**Foldable beginner camera quadcopter**

**Who and why**
- First-time pilots aged 14 and up want aerial video from something that travels in a jacket pocket or school bag.
- We make components and toys on our own lines, with our own toolroom. Special tooled parts are welcome where they save unit cost or handling. Motors, cells and chips should be catalogue items.

**Volume and cost**
- 200,000 a year.
- Works cost of at most 18 US dollars, without the remote.

**Size and mass**
- Folded: at most 160 x 110 x 65 mm, propellers included.
- Ready to fly: at most 130 g.
- Each arm opens and folds by hand, without tools, with less than 2 N at its end.

**Flight**
- 12 minutes on a charge, from a 3.7 V supply.
- Obeys our existing 2.4 GHz remote at 150 m in the open.
- Holds height and place by itself indoors.
- Lights show which way the nose points.

**Camera**
- 720p live picture to a phone.
- Looks anywhere from level to straight down on command, end to end within 2 seconds.

**Battery**
- Swapped without tools; can't go in upside down.
- Charges outside the aircraft from the 5 V micro-USB B cable that we already pack.
- Must pass the UN 38.3 transport tests.

**Use and abuse**
- Dry weather, 0 to 40 °C.
- Survives a 1 m fall onto carpet.
- A propeller that strikes something should give way. Owners replace damaged propellers at home with one small screwdriver.

---

**1. What 130 g and 12 minutes ask for**

At the mass limit each rotor carries 32.5 g on average. Camera and tilt drive sit in the nose, and I estimate the centre of mass 5 mm ahead of the rotors' middle. With 141 mm between rotor pairs, the front pair carries (70.5 + 5) / 141 = 54 %, or 35 g each. I aim for 47 g at full throttle.

Lift is cheapest from large, slow propellers. They are 117 mm across, and the front ones pass about 2 mm from the shoulders in plan.

**2. Getting four arms beside one body**

Folded on one level, the arms would collide: a front pod of 9 mm radius stops 12.6 mm from the rear pivot, whose root has a radius of 6.2 mm. So the front arms lie high and the rear arms low, with rims 28 mm apart. Front arms fold back through 105°, rear arms forward through 118°. The rear hub plates pass 3.8 mm under the front shelves.

A rigid propeller, laid lengthwise on a folded front pod, would reach 42 mm past the tail and make the package 185 mm long. Each blade therefore hangs on its own 2 mm pin, 6.5 mm from the rotor axis. Spin throws it straight, and it swings back when it strikes something.

**3. A small motor for a large propeller**

Full throttle needs an estimated 4.7 mN m at 7,600 rpm.

- *Direct drive, same propeller:* a 7 x 20 mm brushed coreless motor gives this through 4.09:1 at 2 A. Without gears it would need about 6.5 A (3.7 V at 49,000 rpm means 0.72 mN m per ampere), but it draws only 5.5 A when blocked.
- *Direct drive, half the diameter:* hovering power roughly doubles and flight time halves.
- *Brushless motors:* four motors with their controllers spend too much of the 18 dollars.

So an 11-tooth pinion drives a 45-tooth crown gear. The motor lies along the arm. Standing up, its 20 mm can alone would be taller than the pod, which measures 14.4 mm with its cover, and height is scarce where the arms fold over each other.

The 1.5 mm rotor shaft is hardened stainless 420 in two brass bushes. Ball bearings would mean 1.6 million a year for a load under 1 N. A rubber pad presses the motor into its cradles, so its can needs no glue.

**4. Hinges that carry wires and hold themselves**

Each arm has a hollow 6.4 mm pivot, trapped between rings in two body mouldings. There are no hinge pins, and the motor leads twist inside the pivot instead of bending outside. A slot lets them in with their plug already fitted.

A finger moulded into the shelf, 2 mm thick, 14 mm long and 7.1 mm high, rides on a cam on the arm's root:

- Stiffness in ABS: 3 x 2,200 x 4.7 / 14³ = 11 N/mm.
- Lift over the cam: 0.95 mm, so about 11 N.
- At 7.2 mm radius: about 78 mN m, or 1.1 N at the rotor, before friction.

The same cam holds the arm against its stop at both ends: bent by 0.4 mm, the finger gives 11 x 0.4 x 7.2 = 32 mN m against the rotor's 4.7 mN m, less what creep takes, which is to be tested. In a head-on crash the front arms can fold before they break.

**5. Three mouldings make the body**

The mid frame is a deck. The top shell closes the front hinges and the bottom shell closes the rear ones. Walls are about 0.9 mm, in ABS for stiffness and paint. All 48 screws are one size, 1.4 x 4 mm, which suits both the line and the owner's screwdriver.

**6. Tilting the camera without widening the nose**

A servo on the tilt axis would reach 12.8 + 16 = 28.8 mm from the centre line, beyond the cheek's face at 27.1 mm. The 2 g servo therefore sits behind the camera and drives it through a parallel link with 5.9 mm cranks.

A light tension spring takes up the play. It asks at most about 0.4 N x 5.5 mm = 2.2 mN m, with the camera some 65° down, against the servo's rated 5 mN m. A stabilising gimbal would cost more than the price allows.

**7. A battery that a beginner can't get wrong**

The module slides in from the tail, where its weight partly balances the camera. Bevels on its lid match the mouth; upside down, its latch would meet the tail before the plug is reached. A thumb latch holds it.

In hover the motors take an estimated 4.4 A and the rest up to 1.2 A, so twelve minutes ask for (4.4 + 1.2) x 0.2 = 1.12 Ah. A 40 mm cell of 0.8 Ah would last 0.8 / 5.6 = 0.14 hours, under 9 minutes. This one is 56 mm long, and its 80 mm module stands 16 mm out of the tail. Two ribs under the module meet the bottom shell after 0.1 mm, so that a fall on the tail pushes the plug no farther, if they hold.

Four motors at 2 A and 1.2 A for the rest make 9.2 A, so the fuse is 12 A. A wall keeps the 25 x 56 x 8 mm cell off the charge board in a crash. The 0.3 A charger needs at least 1.12 / 0.3 = 3.7 hours, the price of simple charging.

**8. Sensing, lights and leads**

- The flight board sits above the deck with gyro, barometer and radio. Its aerial is a quarter wave, 31 mm.
- A belly camera watches the floor to hold place. The video board lies below the deck, in the bottom shell with the belly camera.
- White headlights mark the nose; blue LEDs light a crown-shaped guide in the roof.
- A red LED marks the tail, as the headlights can't be seen from behind. It sits on the video board's rear edge, needs no leads, and shines through a window under the battery. The pilot sees it from below, up to 25° above level, and up to 41° to either side of straight behind.
- The nose camera's flex lies in an S, and the light board's leads in a loop, so that each shell can stand off while it is plugged in.

**Making it at 200,000 a year**

- Body, arms, hubs, camera shells, battery tray: injection-moulded ABS, with draft and inside radii.
- Arm covers, blades, camera bracket, battery lid: moulded PP, which bends before it cracks.
- Crown gear and servo crank: moulded acetal. Pinion, link and trunnion drums: moulded PA6.
- Light guide: PC. Headlight lenses: SAN. Camera window: acrylic.
- Rotor shaft: headed from wire, knurled, hardened, ground on its journals. Bushes: headed brass.
- Motor pad and barometer foam: die cut. Tilt spring: coiled stainless 304.
- Four reflow-soldered boards.
- Bought: motors, servo, cameras, cell, thermistor, battery connectors, aerial, belly lamp, screws.

**Assembly and service**

1. Press pinions, gears and bushes; lay shaft and motor into each arm; screw on its cover.
2. Build the camera round its drums and link; hang it with the servo in the bracket; hook on the spring; close the bracket.
3. Screw the battery plug and camera bracket to the mid frame.
4. With the frame on its back, lay in the rear arms and close the fitted bottom shell over them.
5. Turn it over; lay in the front arms; fit the flight board and plug in its leads.
6. Plug in the lights, set the top shell on and screw it down from below.
7. Press on the hubs, hang the blades, screw on the plates.
8. Slide in the battery, calibrate and fly.

One screw frees both blades of a propeller.

**Check against the brief**

| Target | Verdict |
|---|---|
| 200,000 a year | Not shown: the processes suit it, but cycle times and line rates must be worked out |
| 18 dollars | Not costed, which must be done before tools are ordered; brushed motors, headed bushes, trapped hinges and one screw size serve it |
| Folded 160 x 110 x 65 mm | Met as drawn: about 159 x 97 x 57 mm, battery module included |
| 130 g | To be tested: the pieces add up to about 120 g, which leaves 10 g for leads and the boards' components |
| Under 2 N per arm | Not shown: 1.1 N without friction, about 2 N with a friction coefficient of 0.3, and the pivot's friction comes on top; the 2 mm finger must be made thinner, then tested |
| 12 minutes | To be tested: 1.12 Ah / (4.4 + 1.2) A = 0.2 hours, or 12 minutes with nothing to spare, if the rest draws its full 1.2 A; the motors' 4.4 A is an estimate. For a reserve, the rest must draw less or the cell hold more |
| 3.7 V supply | Met: one lithium polymer cell |
| 150 m range | To be tested with the existing remote, whose protocol the radio must match |
| Holds height and place | To be tested |
| Lights show the nose | To be tested: white headlights show from ahead, the red tail light from behind |
| 720p to a phone | Camera meets it; the link is to be tested |
| Level to straight down in 2 s | Met: 90° at 90°/s, 1 s |
| Battery swap, right way up | Met: a thumb latch; upside down it stands 4 mm proud, where the mouth leaves 0.2 mm |
| Micro-USB charging outside | Met: the module has its own inlet and 0.3 A charger |
| UN 38.3 | To be tested |
| 0 to 40 °C, dry | To be tested |
| 1 m fall | To be tested, tail first too, as the battery module's end takes that blow |
| Propeller gives way, replaced at home | Met for the blades, which swing back by up to 119° and come off with one screw; missed for a broken hub, which is pressed on and must be pulled off. Before release its fit must let the owner change it with the screwdriver, and tests must show that it still holds at full throttle |

The cell is specified by size and capacity. Before production a catalogue cell must be chosen that meets both and can give 9.2 A. The motor is a catalogue size, but needs a flat on its shaft, which a supplier has yet to confirm.

The model doesn't have the hub's new fit yet: its hubs are still pressed on.

Weak spots that stay open:

- The nose-heavy balance makes the front motors work harder; the centre of mass must be measured on a complete aircraft.
- Play of 0.1 mm over about 11 mm of pivot lets each pod rock about 1.3 mm in all; flight tests must show whether the rings need a closer fit.

design.py (build123d, millimetres) builds the pieces and their assembly, and ends with product, the parts list, where each made piece names the folder of its shop programs. Its other words: bodies: what moves as one, the first standing still; joins: how the copies of a body hold; joints: a tree, each at 0 in the pose drawn; stops: copies that meet at the end of a range; loops: pins that close a linkage; couples: gears, screws, belts and cables; followers: pushed along until they touch; springs: their two ends; cables: drawn only; order: each copy with the way it comes from, and how far; show: about six seconds of the product at work; limbs: a latch, tab or flap that bends as part of its piece; yearly: how many are made in a year; spec: the ratings, loads, sizes and flows of such a product; drives: what moves each axis; tools: tool points with their payload; balances: it walks, flies, swims or balances. Part 1 of 3:

FILE: design.py
"""Folding camera quadcopter: nose toward +y, arms and blades open, standing on its four feet. Its remote is a product of its own."""

import math
from functools import cache

from build123d import *


# ---------------------------------------------------------------- sizes

# Mouldings
WALL, HEAVY_WALL = 0.9, 1.05  # the heavier one where the melt has far to run
HULL_WALL = 0.95  # of the bottom shell and the camera
DRAFT, RIB_DRAFT, SHUT_OFF = 1.0, 0.6, 3.0  # the last where core and cavity meet in a notch
CORNER_R, FOOT_R = 0.5, 0.3  # inside corners of the ABS pieces: between walls, and at the feet of bosses and ribs
SCREW_D, SCREW_L, SCREW_HEAD_D, SCREW_HEAD_H = 1.4, 4.0, 2.7, 1.16  # one thread-forming screw throughout
PILOT_D, PILOT_L, CLEAR_D, BOSS_D = 1.1, 4.2, 1.7, 3.2
WELL_D, WELL_BORE = 5.0, 3.2  # a sunk screw seat

# Levels, in the body's own coordinates
FOOT_DROP = 2.5  # the feet reach this far under its zero
FLOOR_TOP, SKIRT_Z, DECK_TOP, SEAM_Z = 3.3, 11.0, 31.3, 39.0
BELLY_Z, DECK_Z = FLOOR_TOP - HULL_WALL, DECK_TOP - WALL

# Body in plan: right halves, from the tail forward
TAIL_Y = -47.0
WAIST = [(15, TAIL_Y), (19.1, -42.5), (20.2, -12), (20.6, 26)]
WING_REAR = [(18, 23), (30.7, 38.6)]
NOSE_Y, NOSE_R, NOSE_LEAN = 62.0, 32.0, 24.0  # the nose is a cone about a point on the centre line

# Top shell
EYE_WALL = 1.35  # round the headlights
SPINE = [(96, 7.2, 41.9), (80, 11.5, 47.7), (64, 15.7, 51.5), (48, 18.4, 53.4), (32, 19.0, 53.9),  # y, half width, crown
         (16, 18.5, 53.5), (0, 17.7, 52.7), (-16, 17.2, 51.6), (-32, 16.9, 49.9), (-48, 16.5, 47.2)]
SPINE_R, SPINE_BEVEL = 70.0, 26.0
TAIL_LEAN, TAIL_CORNER_LEAN, TAIL_LEDGE_Z, TAIL_LEDGE = 12.0, 28.0, 44.0, 0.9
WING = [(96, 25.0, 42.4, 39.2, 9.9, 1.5), (84, 27.4, 47.2, 44.2, 13.4, 1.5), (72, 29.1, 48.9, 47.4, 16.0, 1.0),  # y, half width, shoulder,
        (60, 30.1, 49.0, 49.9, 17.6, 0.3), (48, 30.5, 48.8, 51.7, 18.0, 0.1), (36, 30.7, 48.5, 52.4, 18.0, 0.1),  # inner height, and the crease
        (24, 30.7, 48.2, 52.4, 18.0, 0.1), (12, 30.7, 47.9, 52.0, 18.0, 0.1)]  # from which the wing falls so far into the valley beside the spine
WING_LEAN, WING_R, WING_INNER_X, VALLEY_W = 8.0, 3.8, 8.0, 3.2
PANEL = [(66, 6.3, 10.4, 52.8, 51.8), (48, 7.3, 13.4, 54.7, 53.7), (30, 8.3, 16.4, 54.4, 54.3)]  # y, ridge x, edge x, ridge, valley
PANEL_PLAN = [(0, 36), (8.2, 31.7), (13.5, 37.2), (9.2, 63.1), (0, 64.2)]
TAIL_PLATE = [(-43.0, 7.0, 6.6, -0.1), (-39.6, 11.9, 10.4, 0.7), (-32, 12.2, 11.1, 0.45), (-16, 12.7, 12.3, -0.15)]  # y, half widths at foot and top, rise
CROWN = [(0, 70.6), (1.9, 65.6), (6.0, 65.0), (6.9, 71.2), (8.0, 72.3), (9.1, 71.2), (14.4, 38)]
CROWN_W, CROWN_PLAY = 1.15, 0.1
EYE = [(11.8, 40.9), (19.5, 40.9), (24.8, 43.0), (27.2, 46.8), (21.5, 46.6), (15.5, 44.0)]  # x, z, seen from the front
EYE_DEPTH, PANE_R = 0.4, 0.3
EYE_PANES = [[(13.8, 41.9), (16.9, 41.7), (17.6, 43.9), (15.7, 43.0)], [(17.9, 41.7), (19.4, 41.9), (20.2, 44.9), (18.7, 44.3)],
             [(20.4, 42.1), (21.7, 42.6), (22.5, 45.6), (21.2, 45.2)], [(22.7, 43.0), (24.2, 43.9), (25.4, 45.8), (23.5, 45.7)]]
LENS_BACK, LENS_T = [(13.2, 40.0), (24.4, 40.0), (24.4, 45.0), (21.5, 45.0), (13.2, 41.8)], 1.15
BUTTON_Y, BUTTON_Z, BUTTON_R, BUTTON_NECK, BUTTON_ROOT_Y, BUTTON_SLOT = 14.7, 53.0, 3.9, 2.8, 10.4, 0.8
SWITCH_Y, PLUNGER_Y, PLUNGER_D = 16.6, 17.1, 1.8  # the plunger stands ahead of the switch, and swings back over it
PLUNGER_GAP, BUTTON_PRESS, BUTTON_T = 0.2, 3.0, 0.7  # the second in degrees, until the switch closes; the tab is thinned from inside
BUTTON_DISH = (5.2, 0.12)  # diameter, depth
TAIL_EYE_X, TAIL_EYE_Z, TAIL_EYE_D = 6.2, 41.6, 3.0
GUSSET = (25.5, 43.0)  # inner edge and underside of a rib where the nose meets each shoulder

# Mid frame
FRONT_TRAY = [(30.6, 38.6), (30.3, 54), (29.6, 67)]
LIP = [(28.9, 75), (24.6, 83.3), (18.3, 89.3), (14.4, 92.1), (0, 95.1)]
LIP_Z, LIP_EDGE_Z, LIP_CHAMFER, MOUTH_R, MOUTH_Z = 33.5, 32.6, 2.0, 30.3, 36.4
TEETH_X, TOOTH_T = (7.0, 14.0), 1.1
HORN_X, HORN_Y, HORN_Z, HORN_D, HORN_BORE = 20.3, 86.6, 35.4, 3.8, 1.8
SHOULDER = [(15.2, -47.5), (30.2, -32.1), (31.4, -18.6), (30.2, -15.3), (12, -5.4)]
SHOULDER_Z, SHOULDER_BEVEL = 20.0, 2.0
SHOULDER_PANEL = [(20.7, -38.0), (27.6, -31.0), (28.7, -18.9), (28.0, -17.2), (21.2, -13.5)]
SKIRT_RISE_Y = (-9.0, 24.0)  # the seam with the bottom shell climbs between these
TOP_SCREWS = [(5.2, 75), (24.8, 53.8), (-24.8, 53.8), (0, -42.3)]  # from below once the battery is out, the first beside the camera's flex
BOTTOM_SCREWS = [(18.6, -36.6, SKIRT_Z), (13, 47.5, 23.0)]  # x, y, level of the joint
BRACKET_SCREWS, BRACKET_PEG, PEG_D = [(20.5, 65), (8, 56.5)], (14.5, 56.4), 2.0
DECK_WINDOWS = [(16.8, -19.6, -10.3), (14, -12, 9.5), (10.3, 23.5, 53), (16, 58.8, 66.3), (7, 60, 70.6), (8, 79, 88)]  # half width, y, y; the plugs pass them
SIDE_WINDOWS = [(15.7, 18.5, -19.6, -3), (15.9, 18.6, 11, 22), (4.5, 12, -44.6, -40.4), (10, 22.5, 70, 80)]  # the first takes the leads past the battery bay
BAY = [(-38.6, -23.6, 14.2, 14.2), (-10, 0.5, 14.2, 14.2), (8, 14.5, 14.2, 14.03)]  # three hangers carry the battery: y, y, and half their width there
BAY_WALL, BAY_LIP = 1.15, 3.0  # the middle one has a floor, and keeps the leads out; the latch and the plug pass between the lips of the others
RIM_TABS, TAB_T, TAB_REACH, TAB_H = [(19.6, -28), (20.4, 8), (29.9, 62)], 1.2, 2.6, 1.3

# Bottom shell
HULL = [(20.6, -13), (20.4, 24), (20.2, 48.5), (16.5, 53.3)]
CHIN_Z, CHIN_Y, KEEL_HALF, BILGE_Z = 14.0, (4.5, 31.0), 15.0, 15.0
BELLY_CAM_Y, BELLY_LAMP, LEAD_NOTCH, FRONT_NOTCH = 41.0, (-8.0, 38.0), (-9.5, -5.5), 11.0
LEAD_CLIP, CLIP_GAP = (-14.0, 20.0), 1.0  # a fork that grips the belly camera's and the lamp's leads
VENT_X, VENT_Y, VENT_W = (-10.5, -7.5, -4.5, -1.5, 1.5, 4.5, 7.5, 10.5), ((-31, -17), (-14.5, -0.5), (5.5, 19.5), (22, 34)), 2.0

# Arms: pivot, heading when open, length, offset of the beam from the pivot, level of the rim, fold, reach of the open stop
PIVOT_X = 23.5
FRONT = dict(y=41.0, way=1, heading=21.5, length=73.0, offset=3.0, z=32.5, fold=105, stop=10.3)
REAR = dict(y=-25.5, way=-1, heading=34.5, length=74.3, offset=3.5, z=4.5, fold=118, stop=7.5)
ARM_W, ARM_H, ARM_EDGE_Z, ARM_BEVEL, ARM_FLARE = 10.8, 8.6, 6.5, 1.4, (11.5, 4.0, 7.9)
ROOT_R, ROOT_H = 6.2, 6.3
ROOT_ROOF = ROOT_H - 1.04 * WALL
CREASE_U, CREASE_ANGLE, RAMP_L = 18.5, 45.0, 3.6
PIVOT_D, PIVOT_BORE, PIVOT_PLAY, PIVOT_ENDS = 6.4, (3.2, 4.3), 0.1, (-1.1, 10.3)
LAY_IN_W, LAY_IN_ANGLE = 1.0, 283  # a slot through root and pivot, by which the motor's leads go in with their plug on
RING_NOTCH_W, RING_NOTCH_ANGLE = 2.8, 265  # their way out of the upper ring, on its unloaded side
WEB_T, CHORD_T, WEB_Z, LEAD_Z, LEAD_WAY = 1.4, 1.8, 1.25, 1.6, 1.9  # webs in the root, over the lower ring; the way of the leads under them
SHELF_DROP = 1.2  # the shelf lies this far under the arm's rim
FINGER_T, FINGER_L, FINGER_H, FINGER_X, FINGER_NOSE_R, FINGER_SLOT = 2.0, 14.0, 5.0, 7.3, 1.05, 1.2
CAM_R, CAM_H, DETENT_PRELOAD = 7.2, 2.9, 0.4  # the finger is drawn this far into the cam, and holds the arm on its stop
STOP_U, STOP_D, STOP_H = 12.0, 2.6, 5.0
POD_R, POD_H, POD_RIM, POD_DISH = 9.0, 13.5, 1.2, 1.1
CRESCENT = [(12.2, 4.4), (10.4, 8.8)]  # two tiers for a blade guard: reach, height
GUARD_LUG, GUARD_LUG_ANGLE = (2.5, 11.0), 32  # width and reach of the two lugs on the upper tier
NOSE_NOTCH, NOSE_SCREW_U = (3.4, 0.5, 2.4), 10.1
EAR_U, EAR_V, EAR_D, EAR_H = 9.8, 6.4, 3.1, 5.6
ARM_VENTS, ARM_VENT_V, ARM_VENT_W = ((12.4, 3.3), (17.5, 4.3), (23.4, 4.3)), 2.1, 1.6  # from the rotor axis, length
COVER_T, COVER_L, COVER_SCREW_U = 0.9, 66.0, 45.0
COVER_VENTS = [*ARM_VENTS[1:], (35.5, 12), (55.5, 16)]
COVER_SCREWS = [(-EAR_U, EAR_V), (-EAR_U, -EAR_V), (-COVER_SCREW_U, 0), (NOSE_SCREW_U, 0)]
LEG_U, LEG_TOP, LEG_FOOT = 6.0, (5.0, 9.4), (3.8, 4.8)
LEG_WALL, LEG_RIB_U, LEG_RIB_H = 0.8, (-7.4, 7.0), 4.3  # ribs that carry a front leg back to the ears

# Rotor drive, with greased teeth and bushes
MOTOR_D, MOTOR_L, MOTOR_SHAFT_D, MOTOR_SHAFT_L = 7.0, 20.0, 1.0, 4.0  # coreless motor 720
MOTOR_U, MOTOR_Z, CRADLE_U = 9.0, 3.8, (9.6, 27.0)
MOTOR_FLAT = 0.35  # it is ordered with a flat on its shaft, this far from the axis
PAD, PAD_U, PAD_Z = (4.0, 4.6, 1.0), 12.2, -0.5  # rubber, squeezed by a fifth: it presses the motor into its cradles
MODULE, PINION_TEETH, CROWN_TEETH, PINION_SHIFT = 0.3, 11, 45, 0.3
BACKLASH, TIP_PLAY, END_FLOAT = 0.05, 0.08, 0.1  # the first two are left when the rotor has sunk through the third, onto the lower bush
PINION_L, PINION_U, PINION_TIP_R, PINION_ROOT_R = 3.0, 8.5, 1.96, 1.27
CROWN_RADII, CROWN_LAND, GEAR_HUB_D, GEAR_WEB_T, GEAR_SPOKES = (6.6, 7.5), 0.2, 3.3, 0.9, 5
GATE_LEDGE = 0.7  # round the hub, under its thrust face
SHAFT_D, SHAFT_L, SHAFT_Z = 1.5, 16.0, 0.1
SEAT_D, SEAT_Z = 1.6, (3.2, 8.0)  # the gear's knurled seat, between the ground journals
NECK_D, NECK_L = 1.35, 3.7  # so that the knurl for the hub passes through the upper bush
PRESS, KNURL_PRESS = 0.01, 0.02  # interference: on the motor's shaft, whose flat drives; on a knurl, which rises about 0.1 more
PINION_STOP = (4.4, 3.0)  # reach and height of a post that keeps the pinion in mesh if it should come loose
BUSH_D, BUSH_L, BUSH_FLANGE_D, BUSH_FLANGE_T, BUSH_BORE, BUSH_Z = 3.0, 2.0, 3.8, 0.5, 1.55, (2.0, 9.5)
BUSH_CHAMFER, SHAFT_CHAMFER = 0.3, 0.2
GEAR_HUB_Z = (BUSH_Z[0] + BUSH_FLANGE_T + END_FLOAT, BUSH_Z[1] - BUSH_FLANGE_T - 0.02)  # drawn as the thrust lifts it

# Propellers
HUB_L, HUB_W, HUB_FOOT_Z, HUB_Z, HUB_T, HUB_BOSS_D = 19.6, 6.6, 12.8, 15.2, 1.2, 4.2
PIN_X, PIN_D, PIN_PLAY = 6.5, 2.0, 0.25
BLADE_Z, BLADE_ROOT_T, BLADE_ROOT_R, BLADE_PLAY = 18.0, 2.8, 3.0, 0.2
PLATE_Z, PLATE_T, PLATE_SEAT, PLATE_SOCKET = BLADE_Z + BLADE_ROOT_T / 2 + BLADE_PLAY, 2.5, 1.0, 1.25
PLATE_RIM, PLATE_RIB, PLATE_RIB_X, PLATE_POCKET = 1.05, 0.9, 5.7, 0.5
TONGUE = (8.0, 1.5)  # reach from the pin, end radius
BLADE_ROWS = [(1.5, -2.6, 2.3, 6, 1.3), (5, -4.25, 3.6, 10, 1.2), (8.5, -5.9, 4.95, 15, 1.1),  # x, trailing edge, leading edge,
              (12, -7.15, 5.85, 19.5, 1.05), (15.5, -7.2, 5.85, 21.5, 1.0), (27, -5.8, 5.3, 19, 0.96),  # and pitch and thickness
              (38.5, -4.4, 4.75, 15, 0.92), (49.8, -3.0, 4.05, 12.5, 0.88)]
BLADE_TIP_R, BLADE_EDGE_T, BLADE_CAMBER = 2.4, 0.3, 0.06
AEROFOIL = [(0.01, 0.34), (0.04, 0.62), (0.16, 0.94), (0.36, 1), (0.64, 0.97), (0.81, 0.93), (0.92, 0.77), (1, 0)]  # shares of chord and thickness
BLADE_SWING, BLADE_FOLD = (-119.5, 125), 92  # back and forward until the root meets the hub's boss; stowed

# Camera and its tilt drive
TILT_Y, TILT_Z, TILT_RANGE = 83.6, 19.0, 90
CAMERA = [(10.2, -15.3), (11.8, -13.6), (12.7, 5.5), (10.6, 8.4)]  # x, z from the tilt axis, right half
CAMERA_FRONT, CAMERA_REAR, FACE_T, FACE_RIM, LENS_Z, FACE_BAR_Z = 7.4, 6.0, 1.0, 1.1, -5.5, -1.4
CAMERA_DRAFT, CAMERA_PAD_X, FACE_Y = 4.0, 12.8, CAMERA_FRONT - FACE_T - 0.1
CAMERA_SCREWS, DUMMY_LENS, LENS_PROUD = [(-6.6, 3.6), (6.8, -10.0)], (5.3, 2.8), 0.9
BLINKER_X, BLINKER_H = 9.0, 1.2  # the side rims stand ahead of the face
FLEX_SLOT = (13.0, 1.1, -0.5)  # width, height and level of the way out for the flex and its end
CAMERA_FLOOR = 1.05
GATE_Z, GATE_HOLE_D = 2.0, 2.5  # the window is gated on its back, behind the upright bar, and the vestige stands in this hole of the shell
MODULE_W, MODULE_T, MODULE_LENS_D, MODULE_LENS_L = 8.0, 2.6, 5.0, 2.6  # camera module
DRUM_R, DRUM_X, DRUM_PEG, DRUM_COLLAR_D, DRUM_BORE, JOURNAL_D, JOURNAL_X = 7.0, (15.0, 17.9), 3.8, 5.6, 2.2, 4.6, 20.4
PEG_GRIP = 0.03  # the camera's screws draw its shells this tight on the drums' square pegs
CRANK_R, CRANK_ANGLE, CRANK_PIN_D, LINK_X, LINK_W = 5.9, 135, 1.5, (13.2, 14.8), 2.2  # the spring's hook swivels on the left pin
LINK_EYE_L = 2.8  # at the servo's end, where it guides the link
SPRING_WIRE, SPRING_D, SPRING_COILS = 0.2, 2.0, 80.25  # pulls the left crank pin back, and takes up all play in the drive
SPRING_FREE = (SPRING_COILS + 1) * SPRING_WIRE  # close wound; free and fitted length are over the coils, without the hooks
SPRING_POST, SPRING_POST_D = (-13.85, 57.6), 1.4
SERVO, SERVO_Y, SERVO_X, SPLINE_D, SPLINE_FLAT = (16.0, 6.2, 13.4), 61.5, 10.5, 2.6, 0.95  # 2 g micro servo
BRACKET = [(17.5, 54.2), (27.1, 67), (27.1, 86.3), (24.4, 90.4), (18.2, 90.4), (18.2, 67.2)]
BRACKET_WALL, HORN_FACE = 0.75, 13.6  # the second is the seat of the screw in the servo's shaft
CHEEK_R, CHEEK_BEVEL, CHEEK_SCREW, BRACKET_COVER_SCREW = 6.0, 2.3, (23.5, 86.5), (-10.6, 64.3)

# Battery module
PACK_W, PACK_H, PACK_Y, PACK_Z, PACK_SEAM, LID_WALL, CAP_T = 28.0, 11.0, (-63.4, 16.6), 19.2, 7.3, 0.7, 1.05
PACK_KEY, LATCH_PLAY = 1.5, 0.35  # bevels along the lid; room behind the barb with the connector home
LATCH_AT, PACK_STOP = 16.0, (9.9, 12.6, 3.0)  # the module stands this far out of the tail, where its latch begins; two ribs meet the tail in a fall: x, x, height
LID_TONGUE_X, LID_TONGUE = 6.0, (4.0, 9.2, 10.0)  # two tongues hook the lid into the tray's end cap: width, underside, top
CELL, CELL_AT = (25.0, 56.0, 8.0), (1.2, 0.92)
CELL_TAB_X, CELL_TAB_W, THERMISTOR = 5.5, 3.0, (3.6, 6.0, 0.5)  # the cell's flat tabs; a film thermistor taped on its back
LATCH_W, LATCH_L, LATCH_Z, LATCH_GAP = 12.0, 24.0, -4.05, (2.6, 2.3)  # a tongue under the closed floor: its underside, and its top at tip and root
LATCH_BARB, LATCH_TAB, LATCH_LIFT, TAIL_NOTCH = 1.0, 2.5, 5.2, (8.5, 9.0)
PLUG, PLUG_EAR_X, BLADE_PITCH, PLUG_LEAD_IN, USB_Y = (9.0, 6.0, 4.6), 7.0, 3.6, 0.5, 3.6  # two-blade battery connector; Micro-USB B inlet

# Boards: x, y extents, underside
FLIGHT_BOARD, FLIGHT_Z, FLIGHT_T, FLIGHT_HOLES = (15.0, -24.5, 24.6), 36.0, 0.8, [(-6.0, 17.4), (6.0, -21.6)]
FLIGHT_POSTS = [(13.4, 16.2), (13.4, -21.6)]
SWITCH_H, BAROMETER, FOAM = 1.6, (-2.2, 5.8), (5.0, 3.5)
MOTOR_SOCKETS, BATTERY_PADS = [(11.0, 9.2), (-11.0, 9.2), (11.0, -17.0), (-11.0, -17.0)], [(7.4, 21.6), (12.0, 21.6)]
LIGHT_SOCKET, LINK_SOCKET, SERVO_SOCKET, AERIAL_PAD = (-11.2, 16.2), (-2.4, -21.0), (0.2, 21.4), (-13.0, -4.0)
AERIAL = (0.8, 31.0, 7.0, 3.0)  # diameter, length, rise, bend
VIDEO_BOARD, VIDEO_Z, VIDEO_T, VIDEO_HOLES = (11.5, -36.8, 12.6), 7.2, 0.6, [(8.9, 2.2), (-8.9, -33.8)]
VIDEO_SOCKETS = {"link": (8.2, -5.0), "belly": (-8.2, -5.5), "lamp": (-8.2, 1.9)}  # JST SH of 4, 5 and 2 ways, side entry, with their mouths outward
FLEX_SOCKET_Y, WIFI_MODULE, WIFI_AERIAL = 8.0, (1.2, -28.4), (5.7, -34.5)  # the last is the module's coaxial socket
TAIL_LED, TAIL_WINDOW_W = (0.0, -36.2), 5.0  # a red side-view LED under the video board's rear edge, and the width of its window
PH_H, SH_H, SH_SIDE = 8.0, 6.3, (5.0, 1.5)  # with their plugs: heights of the upright JST PH and SH sockets; reach and wire level of the side-entry SH
LIGHT_BOARD = [(7.5, 53), (10.8, 58), (10.8, 71), (19.2, 73.4), (19.2, 76.8), (17, 78.2), (10.5, 77.6), (5.5, 71)]
LIGHT_Z, LIGHT_T, LIGHT_HOLES, LIGHT_PADS = 42.8, 0.6, [(-4.8, 57.5), (4.8, 57.5)], [(0, 55.0), (0, 58.6)]
CROWN_LEDS, HEADLIGHT_LED, HEADLIGHT_AIM = [(8.0, 62.0), (3.4, 66.5)], (16.9, 76.2), 25  # side-view LEDs, turned outward at the panes
GUIDE_Z, GUIDE_T, GUIDE_WEB = 45.2, 1.1, [(11.6, 54.2), (9.9, 65.2)]
GUIDE_RAMP = [(53.4, GUIDE_Z), (35, GUIDE_Z + 5)]  # the stroke's underside rises toward the rear
CHARGE_BOARD, CHARGE_Z, CHARGE_T, CHARGE_HOLES = (12.8, -4.9, 15.4), 23.0, 0.6, [(-9.4, 11.6), (9.4, 11.6)]
CELL_PAD_Y, THERMISTOR_PADS = -2.9, [(-2.4, -3.3), (-0.9, -3.3)]
CHARGE_LAMP, LAMP_HOLE_D = (9.4, -1.8), 2.0  # the charger's LED shows through a hole in the battery's lid

FLIGHT_TOP = FLIGHT_Z + FLIGHT_T
FOAM_TOP = FLIGHT_TOP + FOAM[1]
PLUG_Y, PLUG_Z = PACK_Y[1] + 0.2, CHARGE_Z + CHARGE_T
PLUG_EAR_Y = PLUG_Y + PLUG[1] / 2
BOTTOM = (Align.CENTER, Align.CENTER, Align.MIN)


# ---------------------------------------------------------------- shapes that mouldings are built from

def tan(angle):
    return math.tan(math.radians(angle))


def polar(radius, angle):
    return radius * math.cos(math.radians(angle)), radius * math.sin(math.radians(angle))


def both(half):
    """A symmetric outline, anticlockwise, from its right half."""
    return [*half, *[(-x, y) for x, y in reversed(half) if x]]


def pairs(points):
    """Each point and, off the centre line, its mirror image."""
    return [(side * x, *rest) for x, *rest in points for side in (1, -1) if x or side > 0]


def oblong(x0, x1, y0, y1):
    (x0, x1), (y0, y1) = sorted((x0, x1)), sorted((y0, y1))
    return [(x0, y0), (x1, y0), (x1, y1), (x0, y1)]


def inset(points, by):
    """An anticlockwise outline with its edges moved inward, all alike or each by its own amount."""
    by = by if isinstance(by, list) else [by] * len(points)
    lines = []
    for a, b, amount in zip(points, [*points[1:], points[0]], by):
        length = math.dist(a, b)
        nx, ny = (a[1] - b[1]) / length, (b[0] - a[0]) / length
        lines.append((nx, ny, nx * a[0] + ny * a[1] + amount))
    return [((c * e - f * b) / (a * e - d * b), (a * f - d * c) / (a * e - d * b))
            for (a, b, c), (d, e, f) in zip([lines[-1], *lines], lines)]


def rounded(points, radii=0):
    """A closed outline with rounded corners."""
    radii = radii if isinstance(radii, list) else [radii] * len(points)
    corners, edges = [], []
    for a, b, c, radius in zip([points[-1], *points], points, [*points[1:], points[0]], radii):
        corner = Vector(b)
        if not radius:
            corners.append([corner])
            continue
        back, ahead = (Vector(a) - corner).normalized(), (Vector(c) - corner).normalized()
        half = math.radians(back.get_angle(ahead)) / 2
        run, middle = radius / math.tan(half), (back + ahead).normalized() * radius * (1 / math.sin(half) - 1)
        corners.append([corner + back * run, corner + middle, corner + ahead * run])
    for this, following in zip(corners, [*corners[1:], corners[0]]):
        if len(this) == 3:
            edges.append(Edge.make_three_point_arc(*this))
        edges.append(Edge.make_line(this[-1], following[0]))
    return Wire(edges)


def stack(*levels):
    """A solid ruled through (outline, z) levels."""
    return Solid.make_loft([outline.moved(Pos(0, 0, z)) for outline, z in levels], ruled=True)


def prism(points, z0, z1, draft=DRAFT, wall=0.0, radii=0):
    """An outline raised from z0 to z1, narrowing by the draft (widening if that is negative), less a wall."""
    drafts = draft if isinstance(draft, list) else [draft] * len(points)
    walls = [wall * math.hypot(1, tan(angle)) for angle in drafts]
    far = [w + abs(z1 - z0) * tan(angle) for w, angle in zip(walls, drafts)]
    return stack((rounded(inset(points, walls), radii), z0), (rounded(inset(points, far), radii), z1))


def post(x, y, d, z0, z1, draft=RIB_DRAFT):
    """A round boss or core pin of diameter d at z0, which narrows toward z1."""
    plane, height = Plane((x, y, z0), x_dir=(1, 0, 0), z_dir=(0, 0, math.copysign(1, z1 - z0))), abs(z1 - z0)
    if not draft:
        return Solid.make_cylinder(d / 2, height, plane)
    return Solid.make_cone(d / 2, d / 2 - height * tan(draft), height, plane)


def rib(a, b, tip_z, root_z, thickness=WALL):
    """A rib from a to b, of that thickness at its tip and thicker toward its root."""
    along = (Vector(b) - Vector(a)).normalized()
    across = Vector(-along.Y, along.X) * (thickness / 2)
    corners = [Vector(a) - across, Vector(b) - across, Vector(b) + across, Vector(a) + across]
    return prism([(p.X, p.Y) for p in corners], tip_z, root_z, -RIB_DRAFT)


def boss(x, y, tip_z, root_z, d=BOSS_D, depth=PILOT_L):
    """A screw boss with its pilot hole."""
    way = math.copysign(1, root_z - tip_z)
    return post(x, y, d, tip_z, root_z, -RIB_DRAFT) - post(x, y, PILOT_D + 0.06, tip_z - way, tip_z + way * depth, 0.55)


def well_bore(x, y, joint_z, mouth_z):
    """The sunk seat of a screw that passes a floor at joint_z."""
    way = math.copysign(1, mouth_z - joint_z)
    return post(x, y, WELL_BORE, joint_z + way * WALL, mouth_z, -RIB_DRAFT) + post(x, y, CLEAR_D, joint_z - way, joint_z + 2 * way, 0)


def across_x(points, x0, x1):
    """A side profile (y, z) drawn out along x."""
    return Solid.extrude(Face(Plane.YZ.offset(x0) * (points if isinstance(points, Wire) else rounded(points))), (x1 - x0, 0, 0))


def along_y(points, y0, y1, draft=0.0, wall=0.0, radii=0):
    """A front profile (x, z) drawn out from y0 to y1, narrowing by the draft."""
    return Plane.XZ * prism(points, -y0, -y1, draft, wall, radii)


def block(x0, x1, y0, y1, z0, z1):
    return prism(oblong(x0, x1, y0, y1), z0, z1, 0)


def sided(shape):
    """A right-hand feature and its left-hand twin."""
    return [shape, shape.mirror(Plane.YZ)]


def corners(shape, way=1, least=20):
    """The edges at which a solid has an outer corner of some degrees; with way -1, an inner one. A room's outer corners are its moulding's inner ones."""
    sides = {}
    for face in shape.faces():
        for edge in face.edges():
            sides.setdefault(edge, []).append(face)
    normals = {edge: [face.normal_at(edge @ 0.5) for face in faces] for edge, faces in sides.items() if len(faces) == 2}
    return ShapeList(edge for edge, (a, b) in normals.items() if a.get_angle(b) > least and way * a.cross(b).dot(edge % 0.5) > 0)


def eased(room, mouth_z, radius=CORNER_R):
    """A room with its corners rounded, but for the rim of its mouth at that level."""
    return room.fillet(radius, [edge for edge in corners(room) if abs((edge @ 0.5).Z - mouth_z) > 0.01]) if radius else room


def feet(shape, features, least=1.5):
    """The corners, of some length, in which bosses or ribs meet the walls of a room."""
    own = [edge @ 0.5 for feature in features for edge in feature.edges()]
    return ShapeList(edge for edge in corners(shape) if edge.length > least and any(feature.distance_to(edge @ 0.5) < 0.001 for feature in features)
                     and all((edge @ 0.5 - middle).length > 0.01 for middle in own))


def footed(feature, floor_z, way=-1):
    """A boss or rib with a rounded foot, on a patch of its flat floor; with way 1 it hangs from a roof."""
    box, more = feature.bounding_box(), 1.6 * FOOT_R
    joined = feature + block(box.min.X - more, box.max.X + more, box.min.Y - more, box.max.Y + more, floor_z, floor_z + way * 0.5)
    return joined.fillet(FOOT_R, [edge for edge in corners(joined, -1) if abs((edge @ 0.5).Z - floor_z) < 0.01])


def seat(arm):
    """From a hinge's own coordinates (x outward, y toward the side where the arm opens) to the right side of the body."""
    return lambda shape: (shape if arm["way"] > 0 else shape.mirror(Plane.XZ)).moved(Pos(PIVOT_X, arm["y"], arm["z"]))


# ---------------------------------------------------------------- top shell and lights

def spine_section(y, half, crown, wall):
    """A crowned roof between two bevels."""
    foot_z, radius = SEAM_Z - 6 - 2 * wall, SPINE_R - wall
    roof = lambda x, r: crown - SPINE_R + math.sqrt(r * r - x * x)
    edge = half - wall * 0.7
    foot = edge + (roof(edge, radius) - foot_z) * tan(SPINE_BEVEL)
    a, b, c, d = [(x, y, z) for x, z in both([(foot, foot_z), (edge, roof(edge, radius))])]
    return Wire([Edge.make_line(a, b), Edge.make_three_point_arc(b, (0, y, crown - wall), c), Edge.make_line(c, d), Edge.make_line(d, a)])


@cache
def spine(wall):
    return Solid.make_loft([spine_section(*row, wall) for row in SPINE])


def wing(wall):
    """The right shoulder over the front hinge."""
    sections = []
    for y, half, shoulder, inner, crease, fall in WING:
        foot_z, side = SEAM_Z - 8, lambda z: half - (z - SEAM_Z) * tan(WING_LEAN)
        roof = lambda x: inner + (shoulder - inner) * (x - WING_INNER_X) / (side(shoulder) - WING_INNER_X)
        valley = crease - 1.5 * VALLEY_W
        corners = [(valley, foot_z), (side(foot_z), foot_z), (side(shoulder), shoulder), (crease, roof(crease)), (valley, roof(valley) - 1.5 * fall)]
        sections.append(Plane.XZ.offset(-y) * rounded(inset(corners, [0, wall, wall * 1.03, wall * 1.03, 0]), [0, 0, WING_R - wall, 0, 0]))
    (x0, y0), (x1, y1) = WING_REAR
    ends = [(2 * x0 - x1, 2 * y0 - y1), (2 * x1 - x0, 2 * y1 - y0), (2 * x1 - x0, 100), (2 * x0 - x1, 100)]
    return Solid.make_loft(sections) & prism(ends, SEAM_Z - 9, 60, DRAFT, wall - 9 * tan(DRAFT))


def hood_panel(wall, radius=0.0):
    """Two ridges and a valley inside the crown light; with a radius, their edges are rounded."""
    sections, wide = [], 2 * radius
    for y, ridge_x, edge_x, ridge, valley in PANEL:
        fall = ridge - (edge_x - ridge_x) * 0.38
        half = [(edge_x, 46), (edge_x, fall - wall), (ridge_x, ridge - wall), (0, valley - wall)]
        sections.append(Plane.XZ.offset(-y) * rounded(both(half), [0, 0, wide, 0, wide, 0, 0]))
    return eased(Solid.make_loft(sections) & prism(both(PANEL_PLAN), 48, 56, 3, wall - 0.2, [0, wide, wide, wide] * 2), 48, radius)


def tail_plate():
    """A low plateau with bevelled sides, which grows out of the roof toward the tail and falls back to it there."""
    sections = []
    for y, foot, top, rise in TAIL_PLATE:
        crown = max(hit.Z for hit, _ in spine(0).find_intersection_points(Axis((0, y, 0), (0, 0, 1))))
        roof = lambda x, lift: (x, y, crown - SPINE_R + math.sqrt(SPINE_R**2 - x * x) + lift)
        sides = Wire.make_polygon([roof(-top, rise), roof(-foot, -0.25), roof(0, -0.6), roof(foot, -0.25), roof(top, rise)], close=False)
        sections.append(Wire([Edge.make_three_point_arc(roof(top, rise), roof(0, rise), roof(-top, rise)), *sides.edges()]))
    return [Solid.make_loft(sections[:2]), Solid.make_loft(sections[1:])]


def nose_cone(wall):
    """The leaning face that carries both headlights."""
    return post(0, NOSE_Y, 2 * (NOSE_R - wall * math.hypot(1, tan(NOSE_LEAN)) + 10 * tan(NOSE_LEAN)), SEAM_Z - 10, 62, NOSE_LEAN)


@cache
def top_body(wall=0.0, radius=0.0):
    """The top shell as one solid; with a wall, the room inside it, whose corners are rounded by the radius."""
    plan = both([*WAIST, (20.6, 100)])
    leans = [TAIL_CORNER_LEAN, *[DRAFT] * (len(plan) - 3), TAIL_CORNER_LEAN, TAIL_LEAN]
    foot, mouth_z, nose_y = inset(plan, [-3 * tan(angle) for angle in leans]), SEAM_Z - 2 * wall, NOSE_Y + 1
    above_ledge = prism(inset(foot, [TAIL_LEDGE if angle > DRAFT else -2 for angle in leans]), SEAM_Z - 3, 56, leans, wall)
    with BuildPart() as body:
        add(spine(wall))
        add(prism(foot, SEAM_Z - 3, 56, leans, wall), mode=Mode.INTERSECT)
        add(block(-30, 30, -60, -25, TAIL_LEDGE_Z - wall, 55) - above_ledge, mode=Mode.SUBTRACT)
        add([*sided(wing(wall)), *([] if wall else tail_plate())])
        add(block(-40, 40, nose_y, 101, 29.5, 61) - nose_cone(wall * EYE_WALL / WALL), mode=Mode.SUBTRACT)
        split(bisect_by=Plane.XY.offset(mouth_z))
        if radius:
            fillet([edge for edge in corners(body.part, least=30) if (edge @ 0.5).Z > mouth_z + 0.01 and abs((edge @ 0.5).Y - nose_y) > 0.01], radius)
        add(hood_panel(wall, radius))
    return body.part


def crown_line(width):
    """The outline of the crown light's stroke."""
    points = [*[(-x, y) for x, y in reversed(CROWN[1:])], *CROWN]
    with BuildLine() as stroke:
        Line(points[:2])
        ThreePointArc(points[1:4])
        Polyline(points[3:-3])
        ThreePointArc(points[-4:-1])
        Line(points[-2:])
    return stroke.wire().offset_2d(width / 2)


def eye_pocket():
    """The right headlight's sunk field and its four windows, drawn out forward."""
    field = along_y(EYE, NOSE_Y + 4, 110, -RIB_DRAFT, 0.15, [0.1, 12, 9, 0.1, 5, 14]) - nose_cone(EYE_DEPTH)
    windows = [(along_y(pane, NOSE_Y + 8, 95, radii=PANE_R + 0.06) & nose_cone(0.1)) - nose_cone(EYE_WALL + 0.3) for pane in EYE_PANES]
    return field.fuse(*windows)


def tail_eyes():
    """Two dummy sensor dimples, drawn out rearward."""
    floor = TAIL_Y + (TAIL_EYE_Z - SEAM_Z) * tan(TAIL_LEAN) + 0.9
    return [Plane.XZ * post(x, TAIL_EYE_Z, TAIL_EYE_D, -floor, 70, -DRAFT) for x in (TAIL_EYE_X, -TAIL_EYE_X)]


def button_slot():
    """The horseshoe slot that frees the power button."""
    neck_y = BUTTON_Y - math.sqrt(BUTTON_R**2 - BUTTON_NECK**2)
    with BuildLine() as stroke:
        Line((BUTTON_NECK, BUTTON_ROOT_Y), (BUTTON_NECK, neck_y))
        ThreePointArc((BUTTON_NECK, neck_y), (0, BUTTON_Y + BUTTON_R), (-BUTTON_NECK, neck_y))
        Line((-BUTTON_NECK, neck_y), (-BUTTON_NECK, BUTTON_ROOT_Y))
    return Solid.extrude(Face(stroke.wire().offset_2d(BUTTON_SLOT / 2)).moved(Pos(0, 0, 51.5)), (0, 0, 4))


def pivot_socket(arm, roof):
    """The upper bearings of a pair of hinges: the rings, with a flared notch for the motor leads, and the ribs that tie them to the outer wall."""
    mouth, bore, half = ROOT_H + 0.2, PIVOT_D + PIVOT_PLAY, RING_NOTCH_W / 2
    tie = rib(*[polar(reach, arm["heading"] - 10) for reach in ((bore + WALL) / 2 + 0.1, 10)], mouth + 0.3, roof)
    notch = turned(oblong(0, 6, -half, half), RING_NOTCH_ANGLE)
    with BuildPart() as socket:
        add(Rot(0, 0, RING_NOTCH_ANGLE) * post(0, 0, bore + 2 * WALL + 0.1, mouth, roof, -RIB_DRAFT))
        add([post(0, 0, bore + 0.02, mouth - 1, roof + 1, 0.55), post(0, 0, bore + 0.9, mouth - 0.2, mouth + 0.4, 45)], mode=Mode.SUBTRACT)
        add([prism(notch, mouth - 1, roof + 1, RIB_DRAFT), prism(notch, mouth + 1.2, mouth - 0.2, [-25, 0, -25, 0])], mode=Mode.SUBTRACT)
    return [sided(seat(arm)(feature)) for feature in (socket.part, tie)]


def foam_post():
    """A cross of ribs, to which the barometer's foam sticks."""
    with BuildPart() as cross:
        add([rib(*[Vector(BAROMETER) + way * side * FOAM[0] / 2 for side in (1, -1)], FOAM_TOP, 55) for way in (Vector(1, 0), Vector(0, 1))])
        fillet(corners(cross.part, -1), CORNER_R)
    return cross.part


def make_top_shell():
    tab = prism(oblong(-BUTTON_NECK - 0.9, BUTTON_NECK + 0.9, BUTTON_ROOT_Y - 1.4, BUTTON_Y - 2.4), 51, 55, DRAFT)
    dish_d, dish = BUTTON_DISH
    with BuildPart() as room:
        add([top_body(WALL, CORNER_R), tab & spine(0).moved(Pos(0, 0, -BUTTON_T))])
        bosses = [boss(x, y, SEAM_Z, 55, depth=7.0) for x, y in TOP_SCREWS]
        seats = [boss(x, y, LIGHT_Z + LIGHT_T, 55, depth=7) + post(x, y, BOSS_D + 1.2, GUIDE_Z + GUIDE_T + 0.05, 55, -RIB_DRAFT)
                 - post(x, y, PILOT_D + 0.06, LIGHT_Z + LIGHT_T - 1, LIGHT_Z + LIGHT_T + 7, 0.55) for x, y in LIGHT_HOLES]
        rings, ties = pivot_socket(FRONT, 22)
        for fittings in ([*bosses[:-1], *seats, foam_post()], rings):
            add(fittings, mode=Mode.SUBTRACT)
            fillet(feet(room.part, fittings), FOOT_R)
        pads = [rib((x, TAIL_Y), (x, TAIL_Y + 2.4), SEAM_Z + 0.2, 52, TAIL_EYE_D + 1.4) for x in (TAIL_EYE_X, -TAIL_EYE_X)]
        gussets = sided(rib((GUSSET[0], NOSE_Y + 1), (NOSE_R, NOSE_Y + 1), GUSSET[1], 52))
        add([bosses[-1], *ties, *pads, *gussets], mode=Mode.SUBTRACT)
    with BuildPart() as shell:
        add(top_body())
        add(room.part, mode=Mode.SUBTRACT)
        add(post(0, PLUNGER_Y, PLUNGER_D, FLIGHT_TOP + SWITCH_H + PLUNGER_GAP, BUTTON_Z, -RIB_DRAFT))
        add(stack((crown_line(CROWN_W + 2 * CROWN_PLAY + 0.16), 46.5), (crown_line(CROWN_W + 2 * CROWN_PLAY), 55)), mode=Mode.SUBTRACT)
        add(post(0, BUTTON_Y, dish_d, 52, 55, -DRAFT) - spine(0).moved(Pos(0, 0, -dish)), mode=Mode.SUBTRACT)
        add([button_slot(), *sided(eye_pocket()), *tail_eyes()], mode=Mode.SUBTRACT)
    return shell.part


def make_light_guide():
    """The crown's stroke, standing on a web over the blue LEDs."""
    with BuildPart() as guide:
        add(stack((crown_line(CROWN_W + 0.16), GUIDE_Z), (crown_line(CROWN_W - 0.04), 55)))
        add(spine(0).moved(Pos(0, 0, 0.15)), mode=Mode.INTERSECT)
        add(across_x([(GUIDE_RAMP[1][0], GUIDE_Z), *GUIDE_RAMP], -20, 20), mode=Mode.SUBTRACT)
        with BuildSketch(Plane.XY.offset(GUIDE_Z)):
            Polygon(*both(GUIDE_WEB), align=None)
        extrude(amount=GUIDE_T)
        add([post(x, y, BOSS_D + 2.6, GUIDE_Z, LIGHT_Z + LIGHT_T + 0.05, DRAFT) for x, y in LIGHT_HOLES])
        with Locations(*[(x, y, GUIDE_Z) for x, y in LIGHT_HOLES]):
            Cylinder(BOSS_D / 2 + 0.15, 4, mode=Mode.SUBTRACT)
    return guide.part


@cache
def make_right_lens():
    """Four panes on a curved back, which lies inside the nose."""
    back = along_y(LENS_BACK, NOSE_Y + 6, 95) & nose_cone(EYE_WALL + 0.05)
    with BuildPart() as lens:
        add(back - nose_cone(EYE_WALL + 0.05 + LENS_T))
        add([(along_y(pane, NOSE_Y + 8, 95, wall=0.06, radii=PANE_R) & nose_cone(0.1)) - nose_cone(EYE_WALL + 0.25) for pane in EYE_PANES])
    return lens.part


def make_left_lens():
    with BuildPart() as lens:
        add(make_right_lens())
        mirror(about=Plane.YZ, mode=Mode.REPLACE)
    return lens.part


# ---------------------------------------------------------------- mid frame and bottom shell

def turned(points, angle):
    c, s = polar(1, angle)
    return [(x * c - y * s, x * s + y * c) for x, y in points]


def hinge_window(arm):
    """What an arm sweeps out of the body's walls."""
    outer, inner = arm["offset"] + ARM_W / 2, arm["offset"] - ARM_W / 2
    folded = turned([(2, -CAM_R - 0.5), (STOP_U - 1, inner - 0.6), (24, inner - 0.6)], arm["heading"] - arm["fold"])
    opened = turned([(24, outer), (-3, outer)], arm["heading"])
    return prism([*folded, (24, -12), *opened], -SHELF_DROP, ROOT_H + 1, -SHUT_OFF)


def finger_slot():
    """The slot in the shelf that frees the detent finger."""
    return block(-FINGER_X - FINGER_T - FINGER_SLOT, -FINGER_X + FINGER_NOSE_R + FINGER_SLOT, -FINGER_L, 1.5 + FINGER_SLOT, -SHELF_DROP - WALL - 1, 0)


def hinge_seat(arm):
    """The lower bearing ring, the detent finger on its anchor, and the stops for the folded and the open arm."""
    floor, bore, anchor_y = -SHELF_DROP - WALL, PIVOT_D + PIVOT_PLAY, -FINGER_L - 0.9
    ring = post(0, 0, bore + 2 * WALL + 0.2, 1.0, floor + 0.4, -DRAFT) - post(0, 0, bore, 2, floor, 0) - post(0, 0, bore + 1.0, 1.2, 0.6, 45)
    ring = footed(ring, -SHELF_DROP)
    finger = prism(oblong(-FINGER_X - FINGER_T, -FINGER_X, -FINGER_L - 0.5, 1.5), floor, FINGER_H, RIB_DRAFT, -0.03)
    nose = post(-FINGER_X, 0, 2 * FINGER_NOSE_R + 0.04, floor, CAM_H)
    nose += post(-FINGER_X, 0, 2 * FINGER_NOSE_R + 0.04 - 2 * (CAM_H - floor) * tan(RIB_DRAFT), CAM_H, CAM_H + 1.4, 30)  # the cam slides down this lead-in
    (x, y), = turned([(STOP_U, arm["offset"] - ARM_W / 2 - STOP_D / 2)], arm["heading"] - arm["fold"])
    anchor = rib((-FINGER_X - FINGER_T - 0.8, anchor_y), (-3.6, anchor_y), FINGER_H, floor + 0.4, 1.6)
    tie = rib((-4.2, anchor_y + 0.2), (x, y), FINGER_H - 0.6, floor + 0.4, 2.2)
    beside = arm["offset"] + (ARM_W + HEAVY_WALL) / 2 + 0.05
    buttress = rib(*turned([(arm["stop"] - 5, beside), (arm["stop"], beside)], arm["heading"]), STOP_H, floor + 0.4, HEAVY_WALL)
    return [ring, finger + nose + anchor + tie, post(x, y, STOP_D, floor + 0.4, STOP_H), buttress]


def under_seam():
    """All that lies under the seam between frame and bottom shell."""
    low, high = SKIRT_RISE_Y
    return across_x([(-60, -5), (110, -5), (110, DECK_Z), (high, DECK_Z), (low, SKIRT_Z), (-60, SKIRT_Z)], -45, 45)


def waist(z0, z1, wall=0.0, draft=DRAFT):
    """The frame's middle, which has the top shell's outline at the seam."""
    return prism(inset(both([*WAIST, (20.6, 38)]), -(SEAM_Z - z0) * tan(draft)), z0, z1, draft, wall)


def shoulders(wall=0.0):
    """Both rear shoulders, bevelled at the top."""
    plan, bevel_z = both([(12, SHOULDER[0][1] + 3), (17.4, -45.1), *SHOULDER[1:]]), SHOULDER_Z - 2 * SHOULDER_BEVEL
    radii = [2.5 - wall if 30 < abs(x) else 0 for x, y in plan]
    levels = [(SKIRT_Z - 1, -0.02), (bevel_z - wall / 4, 0.1), (SHOULDER_Z - wall, SHOULDER_BEVEL - wall * 0.35)]
    return stack(*[(rounded(inset(plan, by + wall), radii), z) for z, by in levels])


TRAY = both([WING_REAR[0], *FRONT_TRAY, *LIP])


def front_tray():
    """The shelves under the front arms and the floor of the nose, whose lip is chamfered underneath."""
    on_lip = [min(a[1], b[1]) >= LIP[0][1] for a, b in zip(TRAY, [*TRAY[1:], TRAY[0]])]
    under = [LIP_CHAMFER if lip else (DECK_Z - LIP_EDGE_Z) * tan(DRAFT) for lip in on_lip]
    return stack((rounded(inset(TRAY, under)), DECK_Z), (rounded(TRAY), LIP_EDGE_Z), (rounded(inset(TRAY, (SEAM_Z - LIP_EDGE_Z) * tan(DRAFT))), SEAM_Z))


def mouth(z0, wall=0.0, draft=DRAFT):
    """What is cut from the nose above its lip."""
    return block(-40, 40, NOSE_Y, 100, z0, SEAM_Z + 2) - post(0, NOSE_Y, 2 * (MOUTH_R - wall), z0 - 1, SEAM_Z + 3, draft)


@cache
def frame_body():
    with BuildPart() as body:
        add([waist(SKIRT_Z - 1, SEAM_Z), shoulders()])
        fillet([edge for edge in corners(body.part, -1) if (edge @ 0.5).Z > SHOULDER_Z - 0.01], CORNER_R)
        over_lip = mouth(LIP_Z)
        add(front_tray() - over_lip.fillet(CORNER_R, over_lip.edges().filter_by(GeomType.CIRCLE).group_by(Axis.Z)[0]))
        add(sided(prism(SHOULDER_PANEL, SHOULDER_Z, SHOULDER_Z + 0.3, 30, radii=0.5)))
        add(under_seam(), mode=Mode.SUBTRACT)
    return body.part

@cache
def frame_underside(wall, radius=0.0):
    """The room under the deck and inside the shoulders, whose corners are rounded by the radius."""
    return eased(waist(SKIRT_Z - 2, DECK_TOP - wall, wall * HEAVY_WALL / WALL), SKIRT_Z - 2, radius) + eased(shoulders(wall), SKIRT_Z - 1, radius)


def frame_topside():
    """The rooms over the deck: in the waist, and in the nose."""
    top = SEAM_Z + 1
    middle, front, nose = (eased(room, top) for room in (waist(DECK_TOP, top, HEAVY_WALL, -RIB_DRAFT), prism(TRAY, DECK_TOP, top, -RIB_DRAFT, WALL + 0.24),
                                                         post(0, NOSE_Y, 2 * (MOUTH_R - WALL - 0.23), DECK_TOP, top, -RIB_DRAFT)))
    return [middle, front - (block(-40, 40, NOSE_Y, 100, DECK_Z, top + 1) - nose)]


def horn_bores():
    return [Plane.XZ * post(x, HORN_Z, HORN_BORE, 1.6 - HORN_Y, -110, -RIB_DRAFT) for x in (HORN_X, -HORN_X)]


def mouth_half(z):
    return PACK_W / 2 + 0.35 + (PACK_Z + PACK_SEAM - z) * tan(SHUT_OFF)


def battery_mouth():
    """Its upper corners are filled to match the lid's bevels, so that the battery can't go in upside down."""
    low, knee = SKIRT_Z - 2, DECK_Z - PACK_KEY
    return along_y(both([(mouth_half(low), low), (mouth_half(knee), knee), (mouth_half(knee) - PACK_KEY, DECK_Z)]), TAIL_Y - 15, TAIL_Y + 3)


def tail_sill():
    """The bottom shell's tail rises into the battery mouth between these faces."""
    return prism(oblong(-mouth_half(5), mouth_half(5), -65, -35), 5, PACK_Z + 1, SHUT_OFF, 0.12)


def lead_notch():
    """The way for the servo's lead, behind the camera bracket."""
    return prism(oblong(-FRONT_NOTCH, FRONT_NOTCH, 50, 70), TILT_Z, DECK_Z + 1, -SHUT_OFF)


def latch_notch():
    """The battery's latch passes over the front wall of the tail's notch, and hooks behind it."""
    return prism(oblong(-LATCH_W / 2 - 0.6, LATCH_W / 2 + 0.6, TAIL_Y + 3, TAIL_Y + 14), PACK_Z + LATCH_Z - 0.1, PACK_Z + 1, -SHUT_OFF)


def tail_window():
    """The red tail light shows through the front wall of the tail's notch. The window runs down through the floor, so that it needs no slide."""
    x, wall_y = TAIL_LED[0], SHOULDER[0][1] + TAIL_NOTCH[1]
    plan = oblong(x - TAIL_WINDOW_W / 2, x + TAIL_WINDOW_W / 2, wall_y - 1, wall_y + HULL_WALL + 0.9)
    return prism(plan, VIDEO_Z + VIDEO_T, BELLY_Z - 1, -SHUT_OFF)


def bay_room(hanger, z, wall=0.0):
    """The room in a hanger from the level z up through the deck, by whose window it is moulded; with a wall, the hanger's outside."""
    y0, y1, rear, front = hanger
    plan = inset(both([(rear, y0), (front, y1)]), [-wall, 0, -wall, 0])
    rise = DECK_TOP + 0.1 - (PACK_Z - 0.1)
    room = prism(inset(plan, [-rise * tan(RIB_DRAFT), 0] * 2), DECK_TOP + 0.1, z, [RIB_DRAFT, SHUT_OFF] * 2)
    return room.fillet(CORNER_R + wall, [edge for edge in room.edges().group_by(Axis.Z)[0] if abs((edge @ 0.5).X) > 1])


def bay_hanger(hanger):
    """Two walls and a floor or lips, with a ramp at its mouth."""
    floor, mouth_y = PACK_Z - 0.1, hanger[0] + 0.65
    ramp = across_x([(mouth_y - 1, floor - 0.8), (mouth_y + 0.9, floor + 0.1), (mouth_y - 1, floor + 0.1)], -hanger[2] + CORNER_R, hanger[2] - CORNER_R)
    walls = bay_room(hanger, floor - BAY_WALL, BAY_WALL) + block(-16, 16, hanger[0] - 1, hanger[1] + 1, DECK_Z, DECK_Z + 0.5)
    walls = walls.fillet(FOOT_R, [edge for edge in corners(walls, -1) if abs((edge @ 0.5).X) > 1 and (edge @ 0.5).Z < DECK_Z + 0.01])
    walls = (walls & block(-20, 20, TAIL_Y, PLUG_Y, 0, DECK_Z + 0.4)) - ramp
    return walls if hanger is BAY[1] else walls - prism(oblong(BAY_LIP - hanger[2], hanger[2] - BAY_LIP, TAIL_Y, PLUG_Y), floor - 2, floor + 1, -SHUT_OFF)


def make_frame():
    with BuildPart() as below:
        add(frame_underside(WALL, CORNER_R))
        bosses = [boss(x, y, z, DECK_TOP) for x, y, z in pairs(BOTTOM_SCREWS[:1])]
        for fittings in (bosses, *pivot_socket(REAR, SHOULDER_Z - REAR["z"])):
            add(fittings, mode=Mode.SUBTRACT)
            fillet(feet(below.part, fittings, 0), FOOT_R)
        add(battery_mouth())
    with BuildPart() as above:
        add(frame_topside())
        ribs = [twin for x, y in RIM_TABS for twin in sided(rib((x - TAB_REACH, y), (x, y), SEAM_Z + 0.5, DECK_Z + 0.4, TAB_T))]
        add(ribs, mode=Mode.SUBTRACT)
        fillet(feet(above.part, ribs, 0), FOOT_R)
    with BuildPart() as frame:
        add(frame_body())
        add([below.part, above.part], mode=Mode.SUBTRACT)
        # Nose: a slit between teeth, two dummy sensor horns
        add(prism(oblong(-TEETH_X[1], TEETH_X[1], 85, 95), MOUTH_Z, SEAM_Z + 1, -DRAFT), mode=Mode.SUBTRACT)
        for x in TEETH_X:
            y = NOSE_Y + math.sqrt(MOUTH_R**2 - x * x)
            add(sided(prism(oblong(x - TOOTH_T / 2, x + TOOTH_T / 2, y - 0.9, y + 2.3), LIP_Z - 0.4, SEAM_Z, [RIB_DRAFT, RIB_DRAFT, 10, RIB_DRAFT], -0.05)))
        horn = along_y(oblong(HORN_X - HORN_D / 2, HORN_X + HORN_D / 2, LIP_Z - 0.4, HORN_Z + HORN_D / 2), HORN_Y - 5, HORN_Y, radii=[0, 0, 1.85, 1.85])
        add(sided((horn & mouth(DECK_Z, 0.5)) & prism(TRAY, DECK_Z, SEAM_Z, DRAFT, 0.15)))
        add(horn_bores(), mode=Mode.SUBTRACT)
        # Front hinges
        add([*sided(seat(FRONT)(hinge_window(FRONT))), *sided(seat(FRONT)(finger_slot()))], mode=Mode.SUBTRACT)
        add([twin for feature in hinge_seat(FRONT) for twin in sided(seat(FRONT)(feature))])
        # Tabs that locate the top shell, and seats for its screws
        add([twin for x, y in RIM_TABS for twin in sided(rib((x - TAB_REACH, y), (x - WALL - 0.3, y), SEAM_Z + TAB_H, SEAM_Z, TAB_T))])
        add([footed(post(x, y, WELL_D, SEAM_Z, DECK_Z + 0.4, -RIB_DRAFT), DECK_TOP) for x, y in TOP_SCREWS])
        add([well_bore(x, y, SEAM_Z, DECK_Z - 1) for x, y in TOP_SCREWS], mode=Mode.SUBTRACT)
        # Above the deck: the flight board's seats
        add([footed(boss(x, y, FLIGHT_Z, DECK_Z + 0.4), DECK_TOP) for x, y in FLIGHT_HOLES])
        add([footed(post(x, y, 1.8, FLIGHT_Z, DECK_Z + 0.4, -DRAFT), DECK_TOP) for x, y in pairs(FLIGHT_POSTS)])
        # Under the deck: the battery bay, its plug, the bottom shell's front screws
        add([bay_hanger(hanger) for hanger in BAY])
        add([bay_room(hanger, PACK_Z - 0.1) for hanger in BAY], mode=Mode.SUBTRACT)
        add([footed(boss(x, PLUG_EAR_Y, PLUG_Z + WALL, DECK_Z + 0.4), DECK_Z, 1) for x in (PLUG_EAR_X, -PLUG_EAR_X)])
        add([footed(boss(x, y, z, DECK_Z + 0.4), DECK_Z, 1) for x, y, z in pairs(BOTTOM_SCREWS[1:])])
        with BuildSketch(Plane.XY.offset(DECK_Z - 0.2)):
            for half, y0, y1 in DECK_WINDOWS:
                with Locations((0, (y0 + y1) / 2)):
                    RectangleRounded(2 * half, y1 - y0, 1.2)
            for x0, x1, y0, y1 in SIDE_WINDOWS:
                with Locations(*pairs([((x0 + x1) / 2, (y0 + y1) / 2)])):
                    RectangleRounded(x1 - x0, y1 - y0, 1.2)
            with Locations(*pairs([BRACKET_PEG])):
                Circle(PEG_D / 2 + 0.1)
            with Locations(*pairs(BRACKET_SCREWS)):
                Circle(CLEAR_D / 2)
        extrude(amount=WALL + 0.4, mode=Mode.SUBTRACT)
    return frame.part


@cache
def bottom_body(wall=0.0):
    """A low tray under the rear hinges and a hull whose belly rises toward the camera; with a wall, the room inside."""
    notch_x, notch_l = TAIL_NOTCH
    tail_y, top = SHOULDER[0][1], PACK_Z - 0.1 + wall
    plan = both([(notch_x, tail_y + notch_l), (notch_x + 1, tail_y), *SHOULDER])
    radii = [2.5 - wall if 30 < abs(x) else 0 for x, y in plan]
    tray = prism(inset(plan, (SKIRT_Z - top) * tan(DRAFT)), top, BELLY_Z + wall, DRAFT, wall, radii)
    hull = prism(inset(both(HULL), (SKIRT_Z - DECK_Z - 2) * tan(DRAFT)), DECK_Z + 2, 0, DRAFT, wall)
    side = [(-20, BELLY_Z), (CHIN_Y[0], BELLY_Z), (CHIN_Y[1], CHIN_Z), (50, CHIN_Z), (62, CHIN_Z + 16), (62, 40), (-20, 40)]
    bilge = [(KEEL_HALF, BELLY_Z - 1), (KEEL_HALF + 7, BILGE_Z + 2), (KEEL_HALF + 9, 40)]
    with BuildPart() as body:
        add(hull)
        add(across_x(inset(side, wall), -30, 30), mode=Mode.INTERSECT)
        add(along_y(both(bilge), -20, 60, wall=wall), mode=Mode.INTERSECT)
        add(tray)
        if not wall:
            add(under_seam() + tail_sill(), mode=Mode.INTERSECT)
    return body.part
